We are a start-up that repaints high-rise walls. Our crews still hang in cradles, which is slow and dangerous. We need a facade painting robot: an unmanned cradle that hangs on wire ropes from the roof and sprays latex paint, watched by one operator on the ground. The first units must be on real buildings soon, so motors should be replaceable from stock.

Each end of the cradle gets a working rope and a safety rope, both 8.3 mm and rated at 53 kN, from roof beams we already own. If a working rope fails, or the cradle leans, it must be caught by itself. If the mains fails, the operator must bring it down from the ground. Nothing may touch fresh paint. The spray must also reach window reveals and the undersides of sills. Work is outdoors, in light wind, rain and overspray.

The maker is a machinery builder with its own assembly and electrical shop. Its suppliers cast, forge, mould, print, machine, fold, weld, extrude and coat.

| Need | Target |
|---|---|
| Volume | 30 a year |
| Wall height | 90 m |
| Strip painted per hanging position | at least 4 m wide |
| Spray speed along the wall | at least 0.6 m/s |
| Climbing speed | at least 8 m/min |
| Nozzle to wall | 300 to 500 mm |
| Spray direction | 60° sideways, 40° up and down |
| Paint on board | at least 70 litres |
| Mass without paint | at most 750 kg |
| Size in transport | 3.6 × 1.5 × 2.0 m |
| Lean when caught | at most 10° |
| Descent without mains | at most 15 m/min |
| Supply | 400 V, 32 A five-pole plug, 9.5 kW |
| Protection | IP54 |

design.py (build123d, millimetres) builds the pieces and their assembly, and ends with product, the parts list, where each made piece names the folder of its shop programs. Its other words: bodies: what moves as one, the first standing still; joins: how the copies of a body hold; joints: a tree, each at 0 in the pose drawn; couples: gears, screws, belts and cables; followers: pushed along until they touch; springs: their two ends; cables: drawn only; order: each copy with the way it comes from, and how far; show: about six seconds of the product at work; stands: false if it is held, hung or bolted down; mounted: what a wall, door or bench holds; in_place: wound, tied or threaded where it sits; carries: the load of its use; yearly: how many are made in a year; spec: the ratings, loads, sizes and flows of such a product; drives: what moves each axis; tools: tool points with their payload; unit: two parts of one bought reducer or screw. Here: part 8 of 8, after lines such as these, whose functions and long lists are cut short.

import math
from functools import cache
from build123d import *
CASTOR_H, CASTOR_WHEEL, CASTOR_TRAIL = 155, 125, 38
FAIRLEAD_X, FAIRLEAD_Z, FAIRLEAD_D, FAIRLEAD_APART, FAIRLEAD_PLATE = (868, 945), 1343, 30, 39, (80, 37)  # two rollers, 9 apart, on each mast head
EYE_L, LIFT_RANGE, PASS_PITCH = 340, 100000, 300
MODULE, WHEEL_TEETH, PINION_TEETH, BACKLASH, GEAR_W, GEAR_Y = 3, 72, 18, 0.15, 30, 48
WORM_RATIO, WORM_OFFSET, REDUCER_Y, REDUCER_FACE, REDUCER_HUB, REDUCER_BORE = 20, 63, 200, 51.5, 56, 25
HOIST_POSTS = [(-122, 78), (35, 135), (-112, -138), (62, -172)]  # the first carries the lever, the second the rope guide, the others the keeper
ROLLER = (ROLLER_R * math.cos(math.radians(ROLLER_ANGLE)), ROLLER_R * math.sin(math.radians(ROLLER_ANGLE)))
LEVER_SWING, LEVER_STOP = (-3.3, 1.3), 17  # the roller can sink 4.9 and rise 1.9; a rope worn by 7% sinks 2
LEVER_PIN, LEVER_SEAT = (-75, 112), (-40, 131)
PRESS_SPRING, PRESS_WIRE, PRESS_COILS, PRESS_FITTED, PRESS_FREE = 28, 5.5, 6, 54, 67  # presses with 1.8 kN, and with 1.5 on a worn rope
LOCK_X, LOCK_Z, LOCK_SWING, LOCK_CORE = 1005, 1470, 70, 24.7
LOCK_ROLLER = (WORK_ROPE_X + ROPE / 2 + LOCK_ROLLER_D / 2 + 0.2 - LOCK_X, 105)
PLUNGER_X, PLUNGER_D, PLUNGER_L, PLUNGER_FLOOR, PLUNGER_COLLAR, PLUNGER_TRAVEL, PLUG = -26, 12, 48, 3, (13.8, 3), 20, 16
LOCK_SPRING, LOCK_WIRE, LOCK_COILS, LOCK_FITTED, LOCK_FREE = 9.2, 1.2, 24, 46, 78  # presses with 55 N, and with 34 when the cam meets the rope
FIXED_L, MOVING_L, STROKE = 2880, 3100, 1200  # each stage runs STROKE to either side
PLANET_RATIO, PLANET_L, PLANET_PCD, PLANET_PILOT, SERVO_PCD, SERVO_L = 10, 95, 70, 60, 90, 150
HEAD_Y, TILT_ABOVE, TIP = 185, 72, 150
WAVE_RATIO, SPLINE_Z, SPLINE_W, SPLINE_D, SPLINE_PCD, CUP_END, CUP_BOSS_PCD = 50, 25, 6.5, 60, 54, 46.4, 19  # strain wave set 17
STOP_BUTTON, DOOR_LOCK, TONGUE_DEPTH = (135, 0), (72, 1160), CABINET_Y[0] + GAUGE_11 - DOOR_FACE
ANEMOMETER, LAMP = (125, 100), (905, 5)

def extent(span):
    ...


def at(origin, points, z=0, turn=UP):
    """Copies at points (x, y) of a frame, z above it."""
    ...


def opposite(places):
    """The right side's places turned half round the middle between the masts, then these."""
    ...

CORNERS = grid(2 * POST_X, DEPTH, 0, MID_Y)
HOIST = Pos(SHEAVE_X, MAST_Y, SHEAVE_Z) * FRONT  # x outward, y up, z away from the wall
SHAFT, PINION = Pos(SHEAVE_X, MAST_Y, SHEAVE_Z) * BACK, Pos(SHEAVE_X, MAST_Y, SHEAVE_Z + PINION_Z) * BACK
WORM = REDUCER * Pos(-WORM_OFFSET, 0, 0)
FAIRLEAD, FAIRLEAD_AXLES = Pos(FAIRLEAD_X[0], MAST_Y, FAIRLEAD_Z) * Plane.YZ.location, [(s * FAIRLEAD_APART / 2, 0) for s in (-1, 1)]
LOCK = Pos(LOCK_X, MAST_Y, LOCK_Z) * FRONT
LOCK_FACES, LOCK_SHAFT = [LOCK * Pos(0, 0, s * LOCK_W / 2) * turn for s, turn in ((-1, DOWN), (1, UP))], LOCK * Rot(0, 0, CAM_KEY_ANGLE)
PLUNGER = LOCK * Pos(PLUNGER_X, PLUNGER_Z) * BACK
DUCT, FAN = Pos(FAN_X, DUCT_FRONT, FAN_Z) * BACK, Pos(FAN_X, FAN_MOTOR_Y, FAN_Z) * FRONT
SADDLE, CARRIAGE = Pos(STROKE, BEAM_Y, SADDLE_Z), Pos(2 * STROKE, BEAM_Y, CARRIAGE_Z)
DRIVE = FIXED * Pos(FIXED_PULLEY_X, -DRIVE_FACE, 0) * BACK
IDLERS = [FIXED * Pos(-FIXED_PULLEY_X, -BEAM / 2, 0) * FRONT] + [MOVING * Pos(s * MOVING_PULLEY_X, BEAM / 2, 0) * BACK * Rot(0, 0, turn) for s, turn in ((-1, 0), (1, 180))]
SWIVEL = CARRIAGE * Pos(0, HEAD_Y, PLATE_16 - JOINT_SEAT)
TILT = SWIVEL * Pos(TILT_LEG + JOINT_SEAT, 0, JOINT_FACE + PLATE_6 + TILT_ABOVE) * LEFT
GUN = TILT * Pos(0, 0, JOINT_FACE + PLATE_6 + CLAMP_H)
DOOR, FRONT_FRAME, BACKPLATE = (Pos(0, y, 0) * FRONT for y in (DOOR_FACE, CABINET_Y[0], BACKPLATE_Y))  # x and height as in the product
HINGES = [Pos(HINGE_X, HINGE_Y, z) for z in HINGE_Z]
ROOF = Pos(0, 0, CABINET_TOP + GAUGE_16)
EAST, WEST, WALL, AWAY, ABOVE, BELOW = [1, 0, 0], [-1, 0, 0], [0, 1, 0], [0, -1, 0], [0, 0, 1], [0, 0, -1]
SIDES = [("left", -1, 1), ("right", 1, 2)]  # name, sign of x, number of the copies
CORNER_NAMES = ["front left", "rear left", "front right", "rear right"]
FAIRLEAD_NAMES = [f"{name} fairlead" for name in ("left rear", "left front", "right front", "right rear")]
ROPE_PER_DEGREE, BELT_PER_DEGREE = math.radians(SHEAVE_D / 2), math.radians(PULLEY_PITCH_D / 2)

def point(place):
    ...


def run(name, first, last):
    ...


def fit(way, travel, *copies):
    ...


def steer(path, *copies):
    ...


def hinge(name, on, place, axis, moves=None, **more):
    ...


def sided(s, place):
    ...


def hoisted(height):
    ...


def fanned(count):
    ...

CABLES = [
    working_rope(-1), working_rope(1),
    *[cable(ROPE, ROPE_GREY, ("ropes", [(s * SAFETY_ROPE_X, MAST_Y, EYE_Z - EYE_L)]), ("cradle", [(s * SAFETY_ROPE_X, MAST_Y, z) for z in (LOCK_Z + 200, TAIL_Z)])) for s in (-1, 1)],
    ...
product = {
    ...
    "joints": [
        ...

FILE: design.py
        *[joint for side, s, _ in SIDES for joint in (
            hinge(f"{side} sheave", "cradle", sided(s, SHAFT), [0, s, 0]),
            hinge(f"{side} pinion", "cradle", sided(s, PINION), [0, s, 0]),
            hinge(f"{side} worm", "cradle", sided(s, WORM), ABOVE),
            hinge(f"{side} lever", "cradle", sided(s, HOIST * Pos(*HOIST_POSTS[0])), [0, -s, 0], range=list(LEVER_SWING), holds_by="load"),
            hinge(f"{side} pressure roller", f"{side} lever", sided(s, HOIST * Pos(*ROLLER)), WALL),
            hinge(f"{side} lock arm", "cradle", sided(s, LOCK), [0, -s, 0], range=[0, LOCK_SWING], holds_by="load"),
            {"name": f"{side} lock plunger", "type": "slide", "on": "cradle", "moves": f"{side} lock plunger", "at": sided(s, PLUNGER), "axis": BELOW, "range": [-1, PLUNGER_TRAVEL]},
            hinge(f"{side} lock roller", f"{side} lock arm", sided(s, LOCK * Pos(*LOCK_ROLLER)), WALL),
            hinge(f"{side} fan", "cradle", sided(s, FAN), WALL))],
        *[hinge(name, "cradle", point(axle), EAST) for name, axle in zip(FAIRLEAD_NAMES, opposite(at(FAIRLEAD, FAIRLEAD_AXLES, extent(FAIRLEAD_X) / 2)))],
        {"name": "beam", "type": "slide", "on": "cradle", "moves": "beam", "at": point(SADDLE), "axis": EAST, "range": [-2 * STROKE, 0]},
        {"name": "carriage", "type": "slide", "on": "beam", "moves": "carriage", "at": point(CARRIAGE), "axis": EAST, "range": [-2 * STROKE, 0]},
        hinge("drive pulley", "cradle", point(DRIVE), WALL), hinge("traverse rotor", "cradle", point(DRIVE), WALL),
        hinge("traverse idler", "cradle", point(IDLERS[0]), WALL),
        hinge("left reach idler", "beam", point(IDLERS[1]), WALL), hinge("right reach idler", "beam", point(IDLERS[2]), WALL),
        hinge("swivel", "carriage", point(SWIVEL), ABOVE, range=[-90, 90]), hinge("swivel rotor", "carriage", point(SWIVEL), ABOVE),
        hinge("tilt", "swivel", point(TILT), EAST, "gun", range=[-45, 45]), hinge("tilt rotor", "swivel", point(TILT), EAST),
        *[joint for name, (x, y) in zip(CORNER_NAMES, CORNERS) for joint in (
            hinge(f"{name} castor", "cradle", (x, y, CASTOR_H), ABOVE),
            hinge(f"{name} wheel", f"{name} castor", (x, y - CASTOR_TRAIL, CASTOR_WHEEL / 2), EAST))],
        hinge("anemometer", "cradle", point(ROOF * Pos(*ANEMOMETER)), ABOVE, holds_by="load"),
        hinge("door", "cradle", point(HINGES[0]), ABOVE, range=[0, 175], after={"door lock": 90}, holds_by="hand"),
        hinge("door lock", "door", point(DOOR * Pos(*DOOR_LOCK)), AWAY, range=[0, 90], holds_by=["Lock tongue-1", "Cabinet front-1"]),
    ],
    "couples": [
        {"follows": "lift", "drive": "right sheave", "ratio": -ROPE_PER_DEGREE, "drum": "Sheave-2"},
        *[couple for side, _, k in SIDES for couple in (
            {"follows": f"{side} pinion", "drive": f"{side} sheave", "ratio": -WHEEL_TEETH / PINION_TEETH, "between": [f"Pinion shaft-{k}", f"Gear wheel-{k}"]},
            {"follows": f"{side} worm", "drive": f"{side} pinion", "ratio": WORM_RATIO, "between": [f"Reducer worm-{k}", f"Reducer wheel-{k}"], "unit": True})],
        # The pulley drives the belt and the belt the beam. The reach belt, held to the frame below, takes the carriage as far again
        {"follows": "drive pulley", "drive": "beam", "ratio": 1 / BELT_PER_DEGREE, "between": ["Drive pulley-1", "Belt block-2"], "belt": "Traverse belt-1"},
        {"follows": "traverse rotor", "drive": "drive pulley", "ratio": PLANET_RATIO, "between": ["Planet sun-1", "Planet carrier-1"], "unit": True},
        {"follows": "traverse idler", "drive": "drive pulley", "between": ["Idler-3", "Drive pulley-1"], "belt": "Traverse belt-1"},
        {"follows": "carriage", "drive": "beam", "ratio": 1, "between": ["Belt block-1", "Reach belt-1"]},
        {"follows": "right reach idler", "drive": "left reach idler", "between": ["Idler-2", "Idler-1"], "belt": "Reach belt-1"},
        {"follows": "swivel rotor", "drive": "swivel", "ratio": -WAVE_RATIO, "between": ["Wave generator-1", "Flexspline-1"], "unit": True},
        {"follows": "tilt rotor", "drive": "tilt", "ratio": -WAVE_RATIO, "between": ["Wave generator-2", "Flexspline-2"], "unit": True},
    ],
    "springs": [spring for side, s, k in SIDES for spring in (
        {"copy": f"Pressure spring-{k}", "from": [f"{side} lever", sided(s, HOIST * Pos(*LEVER_SEAT))], "to": ["cradle", sided(s, HOIST * Pos(LEVER_SEAT[0], LEVER_SEAT[1] + PRESS_FITTED))]},
        {"copy": f"Lock spring-{k}", "from": [f"{side} lock plunger", sided(s, PLUNGER * Pos(0, 0, PLUNGER_FLOOR))], "to": ["cradle", sided(s, PLUNGER * Pos(0, 0, PLUNGER_FLOOR + LOCK_FITTED))]})],
    "followers": [{"joint": f"{side} lock plunger", "between": [f"Lock plunger-{k}", f"Lock cam-{k}"], "toward": 1} for side, _, k in SIDES],
    "drives": [  # a hoist: 10.2 N m x 20 x 4 x 0.66; the traverse: 2.4 N m x 10 x 0.93 on a radius of 31.8; the head: 0.32 N m x 50 x 0.7
        *[{"joint": f"{side} sheave", "by": [f"Hoist motor-{k}", f"Hoist rotor-{k}"], "rated": 535, "peak": 800, "speed": 105, "brake": True} for side, _, k in SIDES],
        *[{"joint": f"{side} fan", "by": [f"Fan stator-{k}", f"Fan bell-{k}"], "rated": 1.9, "peak": 3, "speed": 30000} for side, _, k in SIDES],
        {"joint": "beam", "by": ["Traverse servo-1", "Traverse rotor-1"], "rated": 700, "peak": 2100, "speed": 350, "brake": True},
        {"joint": "swivel", "by": ["Head servo-1", "Head rotor-1"], "rated": 11, "peak": 33, "speed": 90, "brake": True},
        {"joint": "tilt", "by": ["Head servo-2", "Head rotor-2"], "rated": 11, "peak": 33, "speed": 90, "brake": True},
    ],
    "tools": [{"on": "Spray gun-1", "at": point(GUN * Pos(0, TIP, 0)), "payload_kg": 2}],
    "carries": [{"on": ["Tank wrap-1"], "newtons": 1080}],  # 80 litres of paint
    "cables": CABLES,
    "stands": False,
    "mounted": run("Rope eye", 1, 4),
    "order": [
        {"group": "frame", "steps": [
            {"put": ["Corner post-1"]},
            fit(ABOVE, 10, *run("Corner post", 2, 4)),
            fit(ABOVE, 600, *run("Long rail", 1, 5)),
            fit(ABOVE, 600, *run("End rail", 1, 4), *run("Rear end rail", 1, 4)),
            fit(ABOVE, 600, "Mast-1", "Mast-2"),
            steer([[0, -43, 0], [10, 0, 0]], "Pin bush-1", "Pin bush-2"),
            steer([[0, -43, 0], [10, 0, 0]], "Bolt bush-1", "Bolt bush-2"),
            fit(BELOW, 10, *run("Foot plate", 1, 4)),
            fit(ABOVE, 10, "Post cap-1", "Post cap-2"),
            fit(BELOW, 50, "Cross member-1", "Cross member-2"),
            fit(AWAY, 40, "Short post-1", "Short post-3"),
            fit(EAST, 1990, "Short post-2", "Short post-4"),
            fit(WALL, 40, "Gate post-1", "Gate post-2"),
            fit(AWAY, 40, "Tank rail-1"),
            steer([[36, 0, 0], [0, 10, 0]], "Side rail-1"),
            steer([[36, 0, 0], [0, -10, 0]], "Side rail-2"),
            fit(ABOVE, 50, "Bearer-1", "Bearer-2"),
            fit(WEST, 50, "Fan stay-1", "Fan stay-2"),
            fit(EAST, 50, "Fan stay-3", "Fan stay-4"),
            fit(WEST, 10, "Fan plate-1"),
            fit(EAST, 10, "Fan plate-2"),
            fit(ABOVE, 100, *run("Mast cheek", 1, 4)),
            fit(ABOVE, 90, "Top rail-1"),
            fit(WEST, 140, "Brace-1"),
            fit(EAST, 140, "Brace-2"),
            fit(ABOVE, 10, "Beam bed-1"),
            fit(WEST, 10, "Bed cap-1"),
            fit(EAST, 10, "Bed cap-2"),
            fit(ABOVE, 10, "Anchor post-1"),
            fit(ABOVE, 10, "Anchor plate-1"),
            fit(AWAY, 450, "Deck-1"),
            fit(BELOW, 10, *run("Flange nut", 1, 4)),
            fit(BELOW, 10, "Earth stud-1"),
            fit(EAST, 10, "Cable cleat-1"),
            steer([[45, 0, 0], [0, -10, 0]], "Cable cleat-2"),
            fit(WALL, 50, "Sensor tab-1", "Sensor tab-2"),
            fit(ABOVE, 10, *run("Fairlead plate", 1, 4)),
        ]},
        {"put": ["@frame"]},
        fit(ABOVE, 40, "Fairlead axle-1", "Fairlead roller-1"),
        fit(ABOVE, 40, "Fairlead axle-2", "Fairlead roller-2"),
        fit(ABOVE, 40, "Fairlead axle-3", "Fairlead roller-3"),
        fit(ABOVE, 40, "Fairlead axle-4", "Fairlead roller-4"),
        steer([[24, 0, 0], [0, 0, 40]], "Button screw M6x16-1", "Button screw M6x16-2", "Button screw M6x16-7", "Button screw M6x16-8"),
        steer([[-24, 0, 0], [0, 0, 40]], *run("Button screw M6x16", 3, 6)),
        fit(BELOW, 10, "Castor plate-1", "Castor fork-1", "Castor wheel-1"),
        fit(BELOW, 10, "Castor plate-2", "Castor fork-2", "Castor wheel-2"),
        fit(BELOW, 10, "Castor plate-3", "Castor fork-3", "Castor wheel-3"),
        fit(BELOW, 10, "Castor plate-4", "Castor fork-4", "Castor wheel-4"),
        fit(BELOW, 130, *run("Bolt M8x20", 1, 16)),
        fit(ABOVE, 20, "Nut M8-1", "Nut M8-2", *run("Nut M8", 5, 8), *run("Nut M8", 11, 16)),
        steer([[0, 0, 14], [0, -10, 0]], "Nut M8-3", "Nut M8-4", "Nut M8-9", "Nut M8-10"),
        {"group": "left hoist", "steps": [
            {"group": "left pinion unit", "steps": [
                {"group": "left gear case", "steps": [
                    {"put": ["Gear plate-1"]},
                    fit(AWAY, 10, "Gear guard-1"),
                ]},
                {"put": ["@left gear case"]},
                fit(WALL, 20, "Grease nipple-1"),
                fit(WALL, 60, "Pinion shaft-1"),
                fit(WALL, 170, "Sheave bearing outer-1", "Sheave bearing inner-1"),
                fit(WALL, 180, "Reducer flange-1"),
                fit(WEST, 30, "Pinion key-1"),
                {"group": "left gearmotor", "steps": [
                    {"put": ["Reducer case-1", "Reducer worm-1", "Reducer wheel-1"]},
                    fit(ABOVE, 60, "Hoist motor-1", "Hoist rotor-1"),
                    steer([[0, 0, -21], [0, 50, 0]], "Bolt M8x20-17"),
                    steer([[0, 0, -30], [0, -130, 0]], "Bolt M8x20-18", "Bolt M8x20-19"),
                    steer([[0, 0, -21], [0, -50, 0]], "Bolt M8x20-20"),
                    fit(BELOW, 100, "Governor drum-1", "Governor hub-1"),
                    fit(BELOW, 60, "Brake body-1", "Brake disc-1", "Brake seal-1"),
                    fit(BELOW, 110, *run("Screw M6x100", 1, 3)),
                    fit(BELOW, 10, "Hoist encoder-1"),
                    fit(BELOW, 40, "Screw M4x10-1", "Screw M4x10-2"),
                ]},
                fit(WALL, 150, "@left gearmotor"),
                fit(AWAY, 140, *run("Screw M8x70", 1, 4)),
                fit(WALL, 20, "Pinion washer-1"),
                fit(WALL, 40, "Bolt M8x20-25"),
            ]},
            {"put": ["@left pinion unit"]},
            {"group": "left sheave case", "steps": [
                {"group": "left rear plate", "steps": [
                    {"put": ["Hoist back plate-1"]},
                    fit(WALL, 10, "Guard gasket-1"),
                    fit(WALL, 20, "Bearing cup-1"),
                    fit(WALL, 30, *run("Screw M6x20", 1, 4)),
                    fit(AWAY, 30, "Sheave bearing outer-3", "Sheave bearing inner-3"),
                ]},
                {"put": ["@left rear plate"]},
                {"group": "left sheave unit", "steps": [
                    {"put": ["Sheave shaft-1"]},
                    fit(WEST, 10, "Sheave key-1"),
                    fit(EAST, 10, "Sheave key-2"),
                    fit(AWAY, 70, "Sheave-1"),
                ]},
                fit(AWAY, 70, "@left sheave unit"),
                fit(WEST, 50, "Wheel key-1"),
                fit(EAST, 50, "Wheel key-2"),
                fit(WALL, 50, "Gear wheel-1"),
                fit(WALL, 10, "Wheel washer-1"),
                fit(WALL, 30, "Bolt M10x25-1"),
                fit(AWAY, 60, "Keeper spacer-1", "Keeper spacer-2"),
                fit(AWAY, 50, "Rope keeper-1"),
                fit(AWAY, 40, "Keeper spacer-5", "Keeper spacer-6"),
                fit(ABOVE, 170, "Rope guide-1"),
                fit(AWAY, 70, "Guide pin-1", "Guide pin-2"),
                {"group": "left lever", "steps": [
                    {"put": ["Lever cheek-1"]},
                    fit(AWAY, 20, "Pin 10x45-1"),
                    fit(AWAY, 20, "Pin 10x35-1"),
                    fit(AWAY, 40, "Lever core-1"),
                    {"group": "left roller", "steps": [
                        {"put": ["Pressure roller-1"]},
                        fit(AWAY, 20, "Needle bearing-1"),
                    ]},
                    fit(AWAY, 40, "@left roller"),
                    fit(AWAY, 30, "Lever cheek-3"),
                ]},
                steer([[0, 0, 15], [150, 0, 0]], "@left lever"),
                fit(AWAY, 60, "Plate spacer-1"),
                steer([[0, 0, 9], [0, -60, 0]], "Pressure spring-1"),
                steer([[0, 0, 6], [0, -60, 0]], "Spring seat-1"),
                {"group": "left front plate", "steps": [
                    {"put": ["Hoist plate-1"]},
                    fit(AWAY, 20, "Bearing cup-3"),
                    fit(AWAY, 30, *run("Screw M6x20", 9, 12)),
                    fit(WALL, 30, "Sheave bearing outer-5", "Sheave bearing inner-5"),
                ]},
                fit(AWAY, 30, "@left front plate"),
                fit(WALL, 100, "Rope meter-1"),
                fit(WALL, 70, "Screw M5x10-1", "Screw M5x10-2"),
                fit(AWAY, 100, "Screw M10x70-1"),
                fit(WALL, 80, "Nut M10-1"),
                fit(AWAY, 170, *run("Screw M10x150", 1, 4)),
                fit(WALL, 110, *run("Gear post", 1, 4)),
                fit(ABOVE, 30, "Jam nut M12-1"),
                fit(ABOVE, 60, "Bolt M12x50-1"),
            ]},
            fit(AWAY, 100, "@left sheave case"),
            steer([[0, 24, 0], [100, 0, 0]], "Washer M10-1"),
            fit(WALL, 200, "Washer M10-2", "Washer M10-3"),
            steer([[0, 24, 0], [-120, 0, 0]], "Washer M10-4"),
            steer([[0, 22, 0], [100, 0, 0]], "Nut M10-3"),
            fit(WALL, 200, "Nut M10-4", "Nut M10-5"),
            steer([[0, 22, 0], [-120, 0, 0]], "Nut M10-6"),
        ]},
        steer([[58, 0, 0], [0, 0, -10]], "@left hoist"),
        {"group": "right hoist", "steps": [
            {"group": "right pinion unit", "steps": [
                {"group": "right gear case", "steps": [
                    {"put": ["Gear plate-2"]},
                    fit(AWAY, 10, "Gear guard-2"),
                ]},
                {"put": ["@right gear case"]},
                fit(WALL, 20, "Grease nipple-2"),
                fit(WALL, 60, "Pinion shaft-2"),
                fit(WALL, 170, "Sheave bearing outer-2", "Sheave bearing inner-2"),
                fit(WALL, 180, "Reducer flange-2"),
                fit(EAST, 30, "Pinion key-2"),
                {"group": "right gearmotor", "steps": [
                    {"put": ["Reducer case-2", "Reducer worm-2", "Reducer wheel-2"]},
                    fit(ABOVE, 60, "Hoist motor-2", "Hoist rotor-2"),
                    steer([[0, 0, -21], [0, 50, 0]], "Bolt M8x20-21"),
                    steer([[0, 0, -30], [0, -130, 0]], "Bolt M8x20-22", "Bolt M8x20-23"),
                    steer([[0, 0, -21], [0, -50, 0]], "Bolt M8x20-24"),
                    fit(BELOW, 100, "Governor drum-2", "Governor hub-2"),
                    fit(BELOW, 60, "Brake body-2", "Brake disc-2", "Brake seal-2"),
                    fit(BELOW, 110, *run("Screw M6x100", 4, 6)),
                    fit(BELOW, 10, "Hoist encoder-2"),
                    fit(BELOW, 40, "Screw M4x10-3", "Screw M4x10-4"),
                ]},
                fit(WALL, 150, "@right gearmotor"),
                fit(AWAY, 140, *run("Screw M8x70", 5, 8)),
                fit(WALL, 20, "Pinion washer-2"),
                fit(WALL, 40, "Bolt M8x20-26"),
            ]},
            {"put": ["@right pinion unit"]},
            {"group": "right sheave case", "steps": [
                {"group": "right rear plate", "steps": [
                    {"put": ["Hoist back plate-2"]},
                    fit(WALL, 10, "Guard gasket-2"),
                    fit(WALL, 20, "Bearing cup-2"),
                    fit(WALL, 30, *run("Screw M6x20", 5, 8)),
                    fit(AWAY, 30, "Sheave bearing outer-4", "Sheave bearing inner-4"),
                ]},
                {"put": ["@right rear plate"]},
                {"group": "right sheave unit", "steps": [
                    {"put": ["Sheave shaft-2"]},
                    fit(EAST, 10, "Sheave key-3"),
                    fit(WEST, 10, "Sheave key-4"),
                    fit(AWAY, 70, "Sheave-2"),
                ]},
                fit(AWAY, 70, "@right sheave unit"),
                fit(EAST, 50, "Wheel key-3"),
                fit(WEST, 50, "Wheel key-4"),
                fit(WALL, 50, "Gear wheel-2"),
                fit(WALL, 10, "Wheel washer-2"),
                fit(WALL, 30, "Bolt M10x25-2"),
                fit(AWAY, 60, "Keeper spacer-3", "Keeper spacer-4"),
                fit(AWAY, 50, "Rope keeper-2"),
                fit(AWAY, 40, "Keeper spacer-7", "Keeper spacer-8"),
                fit(ABOVE, 170, "Rope guide-2"),
                fit(AWAY, 70, "Guide pin-3", "Guide pin-4"),
                {"group": "right lever", "steps": [
                    {"put": ["Lever cheek-2"]},
                    fit(AWAY, 20, "Pin 10x45-2"),
                    fit(AWAY, 20, "Pin 10x35-2"),
                    fit(AWAY, 40, "Lever core-2"),
                    {"group": "right roller", "steps": [
                        {"put": ["Pressure roller-2"]},
                        fit(AWAY, 20, "Needle bearing-2"),
                    ]},
                    fit(AWAY, 40, "@right roller"),
                    fit(AWAY, 30, "Lever cheek-4"),
                ]},
                steer([[0, 0, 15], [-150, 0, 0]], "@right lever"),
                fit(AWAY, 60, "Plate spacer-2"),
                steer([[0, 0, 9], [0, -60, 0]], "Pressure spring-2"),
                steer([[0, 0, 6], [0, -60, 0]], "Spring seat-2"),
                {"group": "right front plate", "steps": [
                    {"put": ["Hoist plate-2"]},
                    fit(AWAY, 20, "Bearing cup-4"),
                    fit(AWAY, 30, *run("Screw M6x20", 13, 16)),
                    fit(WALL, 30, "Sheave bearing outer-6", "Sheave bearing inner-6"),
                ]},
                fit(AWAY, 30, "@right front plate"),
                fit(AWAY, 100, "Rope meter-2"),
                fit(AWAY, 70, "Screw M5x10-3", "Screw M5x10-4"),
                fit(AWAY, 100, "Screw M10x70-2"),
                fit(WALL, 80, "Nut M10-2"),
                fit(AWAY, 170, *run("Screw M10x150", 5, 8)),
                fit(WALL, 110, *run("Gear post", 5, 8)),
                fit(ABOVE, 30, "Jam nut M12-2"),
                fit(ABOVE, 60, "Bolt M12x50-2"),
            ]},
            fit(AWAY, 100, "@right sheave case"),
            steer([[0, 24, 0], [-100, 0, 0]], "Washer M10-5"),
            fit(WALL, 200, "Washer M10-6", "Washer M10-7"),
            steer([[0, 24, 0], [120, 0, 0]], "Washer M10-8"),
            steer([[0, 22, 0], [-100, 0, 0]], "Nut M10-7"),
            fit(WALL, 200, "Nut M10-8", "Nut M10-9"),
            steer([[0, 22, 0], [120, 0, 0]], "Nut M10-10"),
        ]},
        steer([[-58, 0, 0], [0, 0, -10]], "@right hoist"),
        steer([[0, -106, 0], [1990, 0, 0]], "Load pin-1", "Load pin-2"),
        steer([[8, 0, 0], [0, -40, 0]], "Pin keeper-1"),
        steer([[-8, 0, 0], [0, -40, 0]], "Pin keeper-2"),
        fit(AWAY, 40, *run("Bolt M6x12", 1, 4)),
        steer([[0, 24, 0], [-30, 0, 0]], "Nut M16-1"),
        steer([[0, 24, 0], [30, 0, 0]], "Nut M16-2"),
        steer([[0, -88, 0], [1990, 0, 0]], "Bolt M12x75-1", "Bolt M12x75-2"),
        steer([[0, 22, 0], [-30, 0, 0]], "Nut M12-1"),
        steer([[0, 22, 0], [30, 0, 0]], "Nut M12-2"),
        {"group": "left lock", "steps": [
            {"put": ["Lock body-1"]},
            fit(ABOVE, 30, "Rope bush-1"),
            fit(BELOW, 30, "Rope bush-2"),
            {"group": "left lock back", "steps": [
                {"put": ["Lock plate-1"]},
                fit(AWAY, 15, "Pivot bush-1"),
                fit(AWAY, 10, "Pivot seal-1"),
            ]},
            fit(AWAY, 10, "@left lock back"),
            {"group": "left lock jaw", "steps": [
                {"put": ["Lock jaw-1"]},
                fit(WALL, 40, "Jaw pin-1", "Jaw pin-2"),
            ]},
            fit(WALL, 40, "@left lock jaw"),
            {"group": "left lock cam", "steps": [
                {"put": ["Pivot shaft-1"]},
                fit(list(Plane(opposite([LOCK_SHAFT])[0]).x_dir), 10, "Cam key-1"),
                fit(WALL, 40, "Lock cam-1"),
            ]},
            fit(WALL, 50, "@left lock cam"),
            {"group": "left lock front", "steps": [
                {"put": ["Lock plate-3"]},
                fit(WALL, 15, "Pivot bush-2"),
                fit(WALL, 10, "Pivot seal-2"),
            ]},
            fit(WALL, 25, "@left lock front"),
            fit(WALL, 10, "Switch bracket-1"),
            fit(WALL, 60, *run("Screw M6x50", 1, 4)),
            fit(AWAY, 20, *run("Nut M6", 1, 4)),
            fit(ABOVE, 150, "Lock plunger-1"),
            fit(ABOVE, 140, "Lock spring-1"),
            fit(ABOVE, 100, "Set screw M16x16-1"),
            fit(AWAY, 20, "Lock arm-1"),
            {"group": "left lock roller set", "steps": [
                {"put": ["Roller axle-1"]},
                fit(WALL, 60, "Lock roller-1"),
            ]},
            fit(ABOVE, 80, "@left lock roller set"),
            fit(AWAY, 10, "Shaft washer-1"),
            fit(AWAY, 20, "Bolt M6x16-1", "Bolt M6x16-2"),
            fit(WALL, 20, "Lock arm-3"),
            fit(WALL, 10, "Shaft washer-2"),
            fit(WALL, 20, "Bolt M6x16-3", "Bolt M6x16-4"),
            fit(AWAY, 80, "Limit switch-1", "Final switch-1"),
            fit(AWAY, 70, *run("Screw M4x30", 1, 4)),
        ]},
        fit(ABOVE, 100, "@left lock"),
        {"group": "right lock", "steps": [
            {"put": ["Lock body-2"]},
            fit(ABOVE, 30, "Rope bush-3"),
            fit(BELOW, 30, "Rope bush-4"),
            {"group": "right lock back", "steps": [
                {"put": ["Lock plate-2"]},
                fit(WALL, 15, "Pivot bush-3"),
                fit(WALL, 10, "Pivot seal-3"),
            ]},
            fit(WALL, 10, "@right lock back"),
            {"group": "right lock jaw", "steps": [
                {"put": ["Lock jaw-2"]},
                fit(AWAY, 40, "Jaw pin-3", "Jaw pin-4"),
            ]},
            fit(AWAY, 40, "@right lock jaw"),
            {"group": "right lock cam", "steps": [
                {"put": ["Pivot shaft-2"]},
                fit(list(Plane(opposite([LOCK_SHAFT])[1]).x_dir), 10, "Cam key-2"),
                fit(AWAY, 40, "Lock cam-2"),
            ]},
            fit(AWAY, 50, "@right lock cam"),
            {"group": "right lock front", "steps": [
                {"put": ["Lock plate-4"]},
                fit(AWAY, 15, "Pivot bush-4"),
                fit(AWAY, 10, "Pivot seal-4"),
            ]},
            fit(AWAY, 25, "@right lock front"),
            fit(AWAY, 10, "Switch bracket-2"),
            fit(AWAY, 60, *run("Screw M6x50", 5, 8)),
            fit(WALL, 20, *run("Nut M6", 5, 8)),
            fit(ABOVE, 150, "Lock plunger-2"),
            fit(ABOVE, 140, "Lock spring-2"),
            fit(ABOVE, 100, "Set screw M16x16-2"),
            fit(WALL, 20, "Lock arm-2"),
            {"group": "right lock roller set", "steps": [
                {"put": ["Roller axle-2"]},
                fit(AWAY, 60, "Lock roller-2"),
            ]},
            fit(ABOVE, 80, "@right lock roller set"),
            fit(WALL, 10, "Shaft washer-3"),
            fit(WALL, 20, "Bolt M6x16-5", "Bolt M6x16-6"),
            fit(AWAY, 20, "Lock arm-4"),
            fit(AWAY, 10, "Shaft washer-4"),
            fit(AWAY, 20, "Bolt M6x16-7", "Bolt M6x16-8"),
            fit(WALL, 80, "Limit switch-2", "Final switch-2"),
            fit(WALL, 70, *run("Screw M4x30", 5, 8)),
        ]},
        fit(ABOVE, 100, "@right lock"),
        fit(AWAY, 80, *run("Bolt M12x70", 1, 4)),
        fit(WALL, 30, *run("Nut M12", 3, 6)),
        {"group": "left fan", "steps": [
            {"group": "left duct", "steps": [
                {"put": ["Duct-1"]},
                fit(AWAY, 10, "Duct rim-1"),
                fit(WALL, 10, "Duct rim-3"),
                fit(EAST, 330, "Fan strut-1"),
                fit(EAST, 10, "Strut flange-1"),
                fit(ABOVE, 310, "Duct rib-1"),
                fit(AWAY, 200, "Motor plate-1"),
                fit(WALL, 30, "Strut boss-1"),
            ]},
            {"put": ["@left duct"]},
            steer([[-18, 0, 0], [0, 50, 0]], "Strut plug-1"),
            fit(AWAY, 190, "Fan stator-1", "Fan bell-1"),
            fit(WALL, 60, *run("Screw M4x12", 1, 4)),
            fit(AWAY, 150, "Propeller-1"),
            fit(AWAY, 160, *run("Screw M3x16", 1, 4)),
            {"group": "left rear guard", "steps": [
                {"put": ["Guard frame-1"]},
                fit(WALL, 10, "Guard wire-1"),
            ]},
            fit(WALL, 10, "@left rear guard"),
            {"group": "left front guard", "steps": [
                {"put": ["Guard frame-3"]},
                fit(AWAY, 10, "Guard wire-3"),
            ]},
            fit(AWAY, 10, "@left front guard"),
            fit(WALL, 20, *run("Button screw M4x8", 1, 6)),
            fit(AWAY, 20, *run("Button screw M4x8", 7, 12)),
            fit(WALL, 30, "Screw M6x20-17"),
        ]},
        fit(WEST, 10, "@left fan"),
        {"group": "right fan", "steps": [
            {"group": "right duct", "steps": [
                {"put": ["Duct-2"]},
                fit(AWAY, 10, "Duct rim-2"),
                fit(WALL, 10, "Duct rim-4"),
                fit(WEST, 330, "Fan strut-2"),
                fit(WEST, 10, "Strut flange-2"),
                fit(ABOVE, 310, "Duct rib-2"),
                fit(AWAY, 200, "Motor plate-2"),
                fit(WALL, 30, "Strut boss-2"),
            ]},
            {"put": ["@right duct"]},
            steer([[18, 0, 0], [0, 50, 0]], "Strut plug-2"),
            fit(AWAY, 190, "Fan stator-2", "Fan bell-2"),
            fit(WALL, 60, *run("Screw M4x12", 5, 8)),
            fit(AWAY, 150, "Propeller-2"),
            fit(AWAY, 160, *run("Screw M3x16", 5, 8)),
            {"group": "right rear guard", "steps": [
                {"put": ["Guard frame-2"]},
                fit(WALL, 10, "Guard wire-2"),
            ]},
            fit(WALL, 10, "@right rear guard"),
            {"group": "right front guard", "steps": [
                {"put": ["Guard frame-4"]},
                fit(AWAY, 10, "Guard wire-4"),
            ]},
            fit(AWAY, 10, "@right front guard"),
            fit(WALL, 20, *run("Button screw M4x8", 13, 18)),
            fit(AWAY, 20, *run("Button screw M4x8", 19, 24)),
            fit(WALL, 30, "Screw M6x20-18"),
        ]},
        fit(EAST, 10, "@right fan"),
        steer([[71, 0, 0], [0, -10, 0]], *run("Bolt M10x25", 3, 6)),
        steer([[-71, 0, 0], [0, -10, 0]], *run("Bolt M10x25", 7, 10)),
        fit(EAST, 40, "Strut grommet-1"),
        fit(WEST, 40, "Strut grommet-2"),
        fit(ABOVE, 40, *run("Deck grommet", 1, 5), "Suction grommet-1"),
        {"group": "pump set", "steps": [
            {"put": ["Pump-1"]},
            fit(BELOW, 200, "Pump leg-1", "Pump leg-2"),
            fit(BELOW, 300, *run("Bolt M8x16", 1, 4)),
        ]},
        fit(ABOVE, 10, "@pump set"),
        fit(ABOVE, 300, *run("Bolt M8x20", 27, 30)),
        fit(BELOW, 20, *run("Nut M8", 17, 20)),
        fit(ABOVE, 10, "Paint filter-1"),
        fit(AWAY, 340, "Compressor-1"),
        fit(BELOW, 20, *run("Screw M6x12", 1, 6)),
        {"group": "cover", "steps": [
            {"group": "cover shell", "steps": [
                {"put": ["Cover hood-1"]},
                fit(WALL, 10, "Cover back-1"),
                fit(WEST, 10, "Cover side-1"),
                fit(EAST, 10, "Cover end-1"),
            ]},
            {"put": ["@cover shell"]},
            fit(AWAY, 30, "Grip-1", "Grip-2"),
            fit(WEST, 50, "Grip-3"),
            fit(AWAY, 20, *run("Tapping screw", 1, 4)),
            fit(WEST, 40, "Tapping screw-5", "Tapping screw-6"),
        ]},
        fit(ABOVE, 520, "@cover"),
        fit(ABOVE, 580, *run("Button screw M6x12", 1, 4)),
        fit(ABOVE, 10, "Brake resistor-1", "Brake resistor-2"),
        fit(ABOVE, 50, *run("Screw M5x12", 1, 4)),
        fit(BELOW, 20, "Nut M5-1", "Nut M5-4"),
        steer([[0, 0, -46], [0, -10, 0]], "Nut M5-2"),
        steer([[0, 0, -46], [10, 0, 0]], "Nut M5-3"),
        fit(ABOVE, 570, "Air receiver-1"),
        fit(BELOW, 20, *run("Bolt M6x12", 5, 8)),
        {"group": "cabinet", "steps": [
            {"group": "cabinet body", "steps": [
                {"put": ["Cabinet shell-1"]},
                fit(BELOW, 10, "Cabinet floor-1"),
                fit(AWAY, 290, *run("Backplate post", 1, 4)),
                fit(AWAY, 10, "Cabinet front-1"),
                steer([[0, 9, 0], [0, 0, 540]], *run("Weld nut M5", 1, 4)),
                fit(BELOW, 10, "Weld nut M4-1", "Weld nut M4-2"),
                fit(ABOVE, 610, "Earth stud-2"),
                fit(ABOVE, 30, "Roof-1"),
            ]},
            {"put": ["@cabinet body"]},
            steer([[0, 0, 58], [0, -190, 0]], "Entry plate-1"),
            steer([[0, 0, 56], [0, -170, 0]], "Screw M4x12-9", "Screw M4x12-10"),
            steer([[-443, 0, 0], [0, -250, 0]], "Vent fan-1"),
            steer([[54, 0, 0], [0, 0, -110], [0, -250, 0]], "Vent filter-1"),
            fit(EAST, 20, *run("Button screw M4x10", 1, 4)),
            fit(WEST, 20, *run("Button screw M4x10", 5, 8)),
            fit(EAST, 20, "Power inlet-1"),
            fit(EAST, 100, *run("Screw M5x16", 1, 4)),
            fit(WEST, 950, *run("Nut M5", 5, 8)),
            fit(EAST, 20, "Isolator-1"),
            fit(EAST, 100, *run("Screw M5x16", 5, 8)),
            steer([[-200, 0, 0], [0, -260, 0]], *run("Nut M5", 9, 12)),
            fit(EAST, 20, "Antenna-1"),
            steer([[-200, 0, 0], [0, -140, 0]], "Panel nut-1"),
            fit(ABOVE, 20, "Anemometer stem-1", "Anemometer cups-1"),
            fit(ABOVE, 20, "Signal lamp-1"),
            steer([[0, 0, -292], [0, -160, 0]], "Panel nut-2"),
            steer([[0, 0, -295], [-222, 0, 0], [0, -70, 0]], "Panel nut-3"),
            {"group": "switchboard", "steps": [
                {"put": ["Backplate-1"]},
                fit(AWAY, 10, "Din rail-1", "Din rail-2"),
                fit(AWAY, 20, *run("Button screw M4x6", 1, 6)),
                fit(AWAY, 80, "Residual current breaker-1"),
                fit(AWAY, 80, "Phase monitor-1"),
                fit(AWAY, 80, "Breaker-1", "Breaker-3"),
                fit(AWAY, 80, "Breaker-2", "Breaker-4"),
                fit(AWAY, 80, "Small breaker-1", "Small breaker-3"),
                fit(AWAY, 80, "Small breaker-2"),
                fit(AWAY, 80, "Contactor-1"),
                fit(AWAY, 100, "Contactor-2"),
                fit(AWAY, 100, "Pump starter-1"),
                fit(AWAY, 100, "Safety relay-1"),
                fit(AWAY, 120, "Stop receiver-1"),
                fit(AWAY, 120, "Wireless bridge-1"),
                fit(AWAY, 120, "Fan breaker-1"),
                fit(AWAY, 120, "Fan breaker-2"),
                fit(AWAY, 120, "Branch protector-1"),
                fit(AWAY, 120, "Branch protector-2"),
                fit(AWAY, 120, "Backup battery-1"),
                fit(AWAY, 130, "Control supply-1"),
                fit(AWAY, 130, "Brake relays-1", "Terminal strip-1", "Terminal strip-3"),
                fit(AWAY, 130, "Terminal strip-2", "Output relays-1", "Output relays-2"),
                fit(EAST, 10, "End clamp-2", "End clamp-4"),
                fit(WEST, 10, "End clamp-1", "End clamp-3"),
                fit(AWAY, 10, "Inverter-1", "Inverter-2"),
                fit(AWAY, 10, "Traverse drive-1"),
                fit(AWAY, 10, "Head drive-1", "Head drive-2"),
                fit(AWAY, 10, "Computer-1"),
                fit(AWAY, 10, "Fan supply-1"),
                fit(AWAY, 10, "Fan drive-1", "Fan drive-2"),
                fit(AWAY, 180, *run("Screw M4x8", 1, 18)),
                fit(AWAY, 20, *run("Standoff", 1, 4)),
                fit(AWAY, 10, "Sensor board-1"),
                fit(AWAY, 20, *run("Screw M3x6", 1, 4)),
            ]},
            fit(AWAY, 270, "@switchboard"),
            fit(AWAY, 280, *run("Screw M6x20", 19, 22)),
        ]},
        fit(ABOVE, 580, "@cabinet"),
        steer([[0, 0, 65], [223, 0, 0], [0, -230, 0]], "Bolt M8x20-31", "Bolt M8x20-32"),
        steer([[0, 0, 65], [-217, 0, 0], [0, -230, 0]], "Bolt M8x20-33", "Bolt M8x20-34"),
        fit(BELOW, 20, *run("Nut M8", 21, 24)),
        {"group": "door", "steps": [
            {"group": "door leaf", "steps": [
                {"put": ["Door-1"]},
                fit(WALL, 10, "Door rail-1", "Door rail-2"),
                fit(WALL, 30, "Door stile-1", "Door stile-2"),
                fit(WALL, 20, "Button panel-1"),
                fit(WALL, 30, "Panel end-1", "Panel end-2"),
                fit(WALL, 20, "Earth stud-3"),
            ]},
            {"put": ["@door leaf"]},
            fit(WALL, 30, "Door gasket-1"),
            fit(AWAY, 80, *run("Push button", 1, 12)),
            fit(AWAY, 80, "Stop button-1"),
            fit(WALL, 50, *run("Button nut", 1, 13)),
            fit(AWAY, 20, "Hinge block-1", "Hinge leaf-1"),
            fit(AWAY, 20, "Hinge block-2", "Hinge leaf-2"),
            fit(AWAY, 30, *run("Button screw M5x12", 1, 4)),
            fit(WALL, 20, *run("Nut M5", 13, 16)),
            fit(AWAY, 20, "Lock barrel-1", "Lock spindle-1"),
            fit(WALL, 20, "Panel nut-4"),
            fit(WALL, 10, "Lock tongue-1"),
            fit(WALL, 20, "Screw M5x8-1"),
        ]},
        steer([[14, 0, 0], [0, -90, 0]], "@door"),
        fit(AWAY, 40, *run("Button screw M5x25", 1, 4)),
        steer([[0, 0, -81], [0, -90, 0]], "Power plug-1"),
        {"group": "tank", "steps": [
            {"group": "tank body", "steps": [
                {"put": ["Tank wrap-1"]},
                fit(WEST, 160, "Tank end-1"),
                fit(EAST, 150, "Tank end-2"),
                fit(BELOW, 10, "Tank socket-1"),
                fit(AWAY, 10, "Tank rib-1"),
            ]},
            {"put": ["@tank body"]},
            fit(BELOW, 20, "Tank valve-1"),
            fit(AWAY, 10, "Filler gasket-1"),
            fit(AWAY, 10, "Filler-1"),
            fit(AWAY, 140, *run("Screw M5x16", 9, 12)),
            steer([[0, 11, 0], [0, 0, 160]], *run("Nut M5", 17, 20)),
            fit(ABOVE, 40, "Insert M5-1", "Insert M5-2"),
            fit(ABOVE, 40, "Filler lid-1"),
            fit(ABOVE, 40, "Thumb screw-1", "Thumb screw-2"),
            {"group": "tank lid", "steps": [
                {"put": ["Tank lid-1"]},
                fit(ABOVE, 40, "Lid grommet-1"),
                fit(ABOVE, 40, "Level sensor-1"),
                fit(BELOW, 30, "Sensor nut-1"),
            ]},
            fit(ABOVE, 30, "@tank lid"),
            fit(AWAY, 20, "Tank latch-1", "Tank latch-2"),
        ]},
        fit(WALL, 1130, "@tank"),
        fit(BELOW, 60, *run("Screw M8x16", 1, 4)),
        steer([[0, 0, 14], [0, -540, 0]], *run("Nut M8", 25, 28)),
        fit(WALL, 10, "Gate rail-1"),
        fit(WALL, 40, "Crush sleeve-1", "Crush sleeve-3"),
        steer([[0, -34, 0], [0, 0, 280]], "Crush sleeve-2", "Crush sleeve-4"),
        fit(WALL, 90, "Bolt M8x80-1", "Bolt M8x80-2"),
        steer([[0, -49, 0], [10, 0, 0]], "Nut M8-29", "Nut M8-30"),
        {"group": "traverse", "steps": [
            {"put": ["Fixed beam-1"]},
            fit(ABOVE, 10, "Rail-1", "Rail-2"),
            fit(ABOVE, 30, *run("Screw M5x16", 13, 106)),
            fit(WEST, 10, "Beam cap-1"),
            fit(EAST, 10, "Beam cap-2"),
            fit(WEST, 20, *run("Screw M4x12", 11, 14)),
            fit(EAST, 20, *run("Screw M4x12", 15, 18)),
            fit(ABOVE, 10, "Travel switch-1"),
            fit(ABOVE, 40, "Screw M3x20-1", "Screw M3x20-2"),
            {"group": "right beam stop", "steps": [
                {"put": ["Stop block-1"]},
                fit(WEST, 20, "Buffer-1"),
            ]},
            fit(ABOVE, 40, "@right beam stop"),
            fit(ABOVE, 60, "Screw M6x45-1", "Screw M6x45-2"),
            {"group": "moving stage", "steps": [
                {"put": ["Moving beam-1"]},
                fit(ABOVE, 10, "Rail-3", "Rail-4"),
                fit(ABOVE, 30, *run("Screw M5x16", 107, 200)),
                fit(WEST, 10, "Beam cap-3"),
                fit(EAST, 10, "Beam cap-4"),
                fit(WEST, 20, *run("Screw M4x12", 19, 22)),
                fit(EAST, 20, *run("Screw M4x12", 23, 26)),
                fit(ABOVE, 10, "Travel switch-2"),
                fit(ABOVE, 40, "Screw M3x20-3", "Screw M3x20-4"),
                {"group": "right carriage stop", "steps": [
                    {"put": ["Stop block-2"]},
                    fit(WEST, 20, "Buffer-2"),
                ]},
                fit(ABOVE, 40, "@right carriage stop"),
                fit(ABOVE, 60, "Screw M6x45-3", "Screw M6x45-4"),
                {"group": "saddle", "steps": [
                    {"put": ["Saddle-1"]},
                    fit(BELOW, 10, *run("Rail block", 1, 4)),
                    fit(ABOVE, 30, *run("Screw M5x16", 201, 216)),
                ]},
                fit(BELOW, 10, "Saddle riser-1"),
                fit(BELOW, 10, "@saddle"),
                fit(BELOW, 40, *run("Screw M6x35", 1, 6)),
                {"group": "head", "steps": [
                    {"put": ["Carriage-1"]},
                    fit(BELOW, 10, *run("Rail block", 5, 8)),
                    fit(ABOVE, 30, *run("Screw M5x16", 217, 232)),
                    fit(ABOVE, 10, "Junction box-1"),
                    fit(ABOVE, 10, "Pilot valve-1"),
                    fit(ABOVE, 60, *run("Screw M4x12", 27, 30)),
                    fit(ABOVE, 40, "Joint housing-1"),
                    fit(ABOVE, 30, *run("Screw M4x14", 1, 4)),
                    {"group": "swivel output", "steps": [
                        {"put": ["Output hub-1"]},
                        fit(BELOW, 10, "Flexspline-1"),
                        fit(BELOW, 40, *run("Screw M3x10", 1, 6)),
                        fit(ABOVE, 10, "Ring outer-1", "Ring inner-1"),
                        fit(ABOVE, 10, "Output boss-1"),
                        fit(ABOVE, 40, "Screw M4x30-9"),
                    ]},
                    fit(ABOVE, 50, "@swivel output"),
                    fit(ABOVE, 30, *run("Screw M3x16", 9, 14)),
                    fit(BELOW, 20, "Circular spline-1"),

                    {"group": "swivel motor", "steps": [
                        {"put": ["Servo adapter-1"]},
                        fit(BELOW, 30, "Head servo-1", "Head rotor-1"),
                        fit(BELOW, 120, "Screw M4x12-31", "Screw M4x12-32"),
                        fit(ABOVE, 25, "Wave generator-1"),
                        fit(WALL, 40, "Set screw M3x5-1"),
                        fit(WALL, 10, "Set screw M5x6-1"),
                    ]},
                    fit(BELOW, 20, "@swivel motor"),
                    steer([[0, 0, -38], [0, -30, 0]], "Screw M3x30-1"),
                    fit(BELOW, 140, *run("Screw M3x30", 2, 6)),
                    fit(ABOVE, 10, "Tilt bracket-1"),
                    fit(ABOVE, 160, *run("Screw M3x30", 7, 12)),
                    fit(WEST, 120, "Joint housing-2"),
                    fit(WEST, 100, *run("Screw M4x14", 5, 8)),
                    {"group": "tilt output", "steps": [
                        {"put": ["Output hub-2"]},
                        fit(EAST, 10, "Flexspline-2"),
                        fit(EAST, 40, *run("Screw M3x10", 7, 12)),
                        fit(WEST, 10, "Ring outer-2", "Ring inner-2"),
                        fit(WEST, 10, "Output boss-2"),
                        fit(WEST, 40, "Screw M4x30-10"),
                    ]},
                    fit(WEST, 120, "@tilt output"),
                    fit(WEST, 90, *run("Screw M3x16", 15, 20)),
                    fit(EAST, 20, "Circular spline-2"),
                    {"group": "tilt motor", "steps": [
                        {"put": ["Servo adapter-2"]},
                        fit(EAST, 30, "Head servo-2", "Head rotor-2"),
                        fit(EAST, 120, "Screw M4x12-33", "Screw M4x12-34"),
                        fit(WEST, 25, "Wave generator-2"),
                        fit(WALL, 40, "Set screw M3x5-2"),
                        fit(WALL, 10, "Set screw M5x6-2"),
                    ]},
                    fit(EAST, 20, "@tilt motor"),
                    steer([[38, 0, 0], [0, 0, 10]], "Screw M3x30-13"),
                    fit(EAST, 140, *run("Screw M3x30", 14, 18)),
                    fit(WEST, 70, "Gun cradle-1"),
                    fit(WEST, 90, *run("Screw M3x30", 19, 24)),
                    fit(WEST, 60, "Gun clamp-1", "Gun clamp-2"),
                    fit(WEST, 50, "Spray gun-1"),
                    fit(WEST, 40, "Gun clamp-3", "Gun clamp-4"),
                    {"group": "sensor head", "steps": [
                        {"put": ["Sensor plate-1"]},
                        fit(WEST, 10, "Camera-1"),
                        fit(WEST, 10, "Rangefinder-1"),
                        fit(EAST, 20, *run("Screw M3x8", 1, 4)),
                    ]},
                    fit(WEST, 20, "@sensor head"),
                    fit(WEST, 70, *run("Screw M5x60", 1, 4)),
                ]},
                fit(WEST, 2970, "@head"),
                fit(ABOVE, 10, "Travel switch-3"),
                fit(ABOVE, 40, "Screw M3x20-5", "Screw M3x20-6"),
                {"group": "left carriage stop", "steps": [
                    {"put": ["Stop block-3"]},
                    fit(EAST, 20, "Buffer-3"),
                ]},
                fit(ABOVE, 40, "@left carriage stop"),
                fit(ABOVE, 60, "Screw M6x45-5", "Screw M6x45-6"),
                {"group": "left reach jack", "steps": [
                    {"put": ["Jack bar-1"]},
                    fit(EAST, 10, "Jam nut M6-1"),
                    fit(EAST, 50, "Bolt M6x40-1"),
                ]},
                fit(WALL, 60, "@left reach jack"),
                fit(WALL, 60, "Bolt M6x20-1", "Bolt M6x20-2"),
                {"group": "left reach idler set", "steps": [
                    {"group": "left reach idler wheel", "steps": [
                        {"put": ["Idler-1"]},
                        fit(AWAY, 20, "Idler bearing outer-1", "Idler bearing inner-1"),
                        fit(WALL, 20, "Idler bearing outer-2", "Idler bearing inner-2"),
                    ]},
                    {"put": ["@left reach idler wheel"]},
                    fit(AWAY, 40, "Idler axle-1"),
                    fit(AWAY, 10, "Idler plate-1"),
                    fit(WALL, 10, "Axle washer-1"),
                    fit(WALL, 60, "Screw M8x55-1"),
                ]},
                fit(WALL, 10, "@left reach idler set"),
                fit(WALL, 10, *run("Washer", 1, 4)),
                fit(WALL, 30, *run("Screw M5x20", 1, 4)),
                {"group": "right reach jack", "steps": [
                    {"put": ["Jack bar-2"]},
                    fit(WEST, 10, "Jam nut M6-2"),
                    fit(WEST, 50, "Bolt M6x40-2"),
                ]},
                fit(WALL, 60, "@right reach jack"),
                fit(WALL, 60, "Bolt M6x20-3", "Bolt M6x20-4"),
                {"group": "right reach idler set", "steps": [
                    {"group": "right reach idler wheel", "steps": [
                        {"put": ["Idler-2"]},
                        fit(AWAY, 20, "Idler bearing outer-3", "Idler bearing inner-3"),
                        fit(WALL, 20, "Idler bearing outer-4", "Idler bearing inner-4"),
                    ]},
                    {"put": ["@right reach idler wheel"]},
                    fit(AWAY, 40, "Idler axle-2"),
                    fit(AWAY, 10, "Idler plate-2"),
                    fit(WALL, 10, "Axle washer-2"),
                    fit(WALL, 60, "Screw M8x55-2"),
                ]},
                fit(WALL, 10, "@right reach idler set"),
                fit(WALL, 10, *run("Washer", 5, 8)),
                fit(WALL, 30, *run("Screw M5x20", 5, 8)),
                {"put": ["Reach belt-1"], "in_place": "wound"},
                steer([[160, 0, 0], [0, 0, 80]], "Belt block-1"),
                fit(ABOVE, 40, "Screw M6x30-1"),
                steer([[0, 0, 41], [0, -10, 0]], "Screw M6x30-2"),
                steer([[0, 0, -11], [0, 40, 0], [0, 0, -60]], "Belt jaw-1"),
                fit(BELOW, 90, *run("Screw M5x20", 9, 12)),
            ]},
            fit(WEST, 4180, "@moving stage"),
            fit(ABOVE, 10, "Travel switch-4"),
            fit(ABOVE, 40, "Screw M3x20-7", "Screw M3x20-8"),
            {"group": "left beam stop", "steps": [
                {"put": ["Stop block-4"]},
                fit(EAST, 20, "Buffer-4"),
            ]},
            fit(ABOVE, 40, "@left beam stop"),
            fit(ABOVE, 60, "Screw M6x45-7", "Screw M6x45-8"),
            {"group": "traverse jack", "steps": [
                {"put": ["Jack bar-3"]},
                fit(EAST, 10, "Jam nut M6-3"),
                fit(EAST, 50, "Bolt M6x40-3"),
            ]},
            fit(AWAY, 60, "@traverse jack"),
            fit(AWAY, 60, "Bolt M6x20-5", "Bolt M6x20-6"),
            {"group": "traverse idler set", "steps": [
                {"group": "traverse idler wheel", "steps": [
                    {"put": ["Idler-3"]},
                    fit(WALL, 20, "Idler bearing outer-5", "Idler bearing inner-5"),
                    fit(AWAY, 20, "Idler bearing outer-6", "Idler bearing inner-6"),
                ]},
                {"put": ["@traverse idler wheel"]},
                fit(WALL, 40, "Idler axle-3"),
                fit(WALL, 10, "Idler plate-3"),
                fit(AWAY, 10, "Axle washer-3"),
                fit(AWAY, 60, "Screw M8x55-3"),
            ]},
            fit(AWAY, 10, "@traverse idler set"),
            fit(AWAY, 10, *run("Washer", 9, 12)),
            fit(AWAY, 30, *run("Screw M5x20", 13, 16)),
            {"group": "traverse drive", "steps": [
                {"put": ["Drive plate-1"]},
                fit(AWAY, 60, "Planet case-1", "Planet carrier-1", "Planet sun-1"),
                fit(WALL, 70, *run("Screw M6x20", 23, 26)),
                fit(WALL, 50, "Drive pulley-1"),
                fit(ABOVE, 30, "Set screw M5x10-1"),
                fit(AWAY, 40, "Traverse servo-1", "Traverse rotor-1"),
                fit(AWAY, 170, *run("Screw M5x16", 233, 236)),
                fit(WALL, 10, *run("Spacer", 1, 4)),
            ]},
            fit(AWAY, 10, "@traverse drive"),
            fit(AWAY, 330, *run("Screw M5x80", 1, 4)),
            {"put": ["Traverse belt-1"], "in_place": "wound"},
            fit(AWAY, 150, "Belt block-2"),
            fit(ABOVE, 40, "Screw M6x30-3", "Screw M6x30-4"),
            steer([[0, 0, -11], [0, -50, 0]], "Belt jaw-2"),
            fit(BELOW, 90, *run("Screw M5x20", 17, 20)),
            fit(AWAY, 100, "Top tray-1", "Top tray-2"),
            fit(AWAY, 110, *run("Button screw M5x10", 7, 12)),
            fit(ABOVE, 10, "Chain post-1", "Chain post-2"),
            fit(AWAY, 100, "Low chain bow-1"),
            fit(ABOVE, 100, "Screw M5x60-5", "Screw M5x60-6"),
            fit(BELOW, 120, "Low tray-1", "Low tray-2"),
            fit(AWAY, 240, *run("Button screw M5x10", 1, 5)),
            steer([[0, -17, 0], [0, 0, 80]], "Button screw M5x10-6"),
            fit(AWAY, 10, *run("Chain guide", 1, 4)),
            fit(AWAY, 20, *run("Button screw M5x12", 5, 12)),
            steer([[0, 12, 0], [0, 0, 150]], *run("Nut M5", 21, 28)),
            fit(WEST, 2600, "Low chain-1"),
            fit(ABOVE, 130, "Screw M5x12-5", "Screw M5x12-6"),
            fit(BELOW, 20, "Nut M5-29", "Nut M5-30"),
            fit(EAST, 2820, "Top chain-1"),
            fit(ABOVE, 110, "Screw M5x12-7", "Screw M5x12-8"),
            steer([[0, 0, -11], [0, -10, 0]], "Nut M5-31", "Nut M5-32"),
            fit(ABOVE, 10, "Spacer-5", "Spacer-6"),
            fit(ABOVE, 160, "Top chain bow-1"),
            fit(ABOVE, 130, "Screw M5x75-1", "Screw M5x75-2"),
        ]},
        fit(ABOVE, 750, "@traverse"),
        fit(BELOW, 70, *run("Screw M6x12", 7, 18)),
        fit(WALL, 80, "Belt jaw-3"),
        fit(ABOVE, 80, *run("Screw M5x16", 237, 240)),
        fit(WALL, 60, "Rangefinder-2", "Rangefinder-3"),
        steer([[0, 0, -20], [0, 60, 0]], *run("Screw M3x8", 5, 8)),
        {"put": [*run("Rope eye", 1, 4)], "in_place": "threaded"},
        steer([[0, 0, -41], [0, -10, 0]], "Limit block-1", "Limit block-2"),
    ],
    "show": [
        {"move": {**hoisted(2 * PASS_PITCH), **fanned(1), "tilt": 20}, "seconds": 1.2},
        {"move": {"beam": -2 * STROKE, "swivel": 30, "tilt": 0, **fanned(3)}, "seconds": 2},
        {"move": {**hoisted(PASS_PITCH), "swivel": 0, "tilt": -25, **fanned(4)}, "seconds": 0.8},
        {"move": {"beam": 0, "swivel": -30, **fanned(6)}, "seconds": 2},
        {"move": {**hoisted(0), "swivel": 0, "tilt": 0, **fanned(7)}, "seconds": 0.8},
    ],
    "spec": {"grams": 650000, "volts": 400, "watts": 9500, "ip": 54},
}
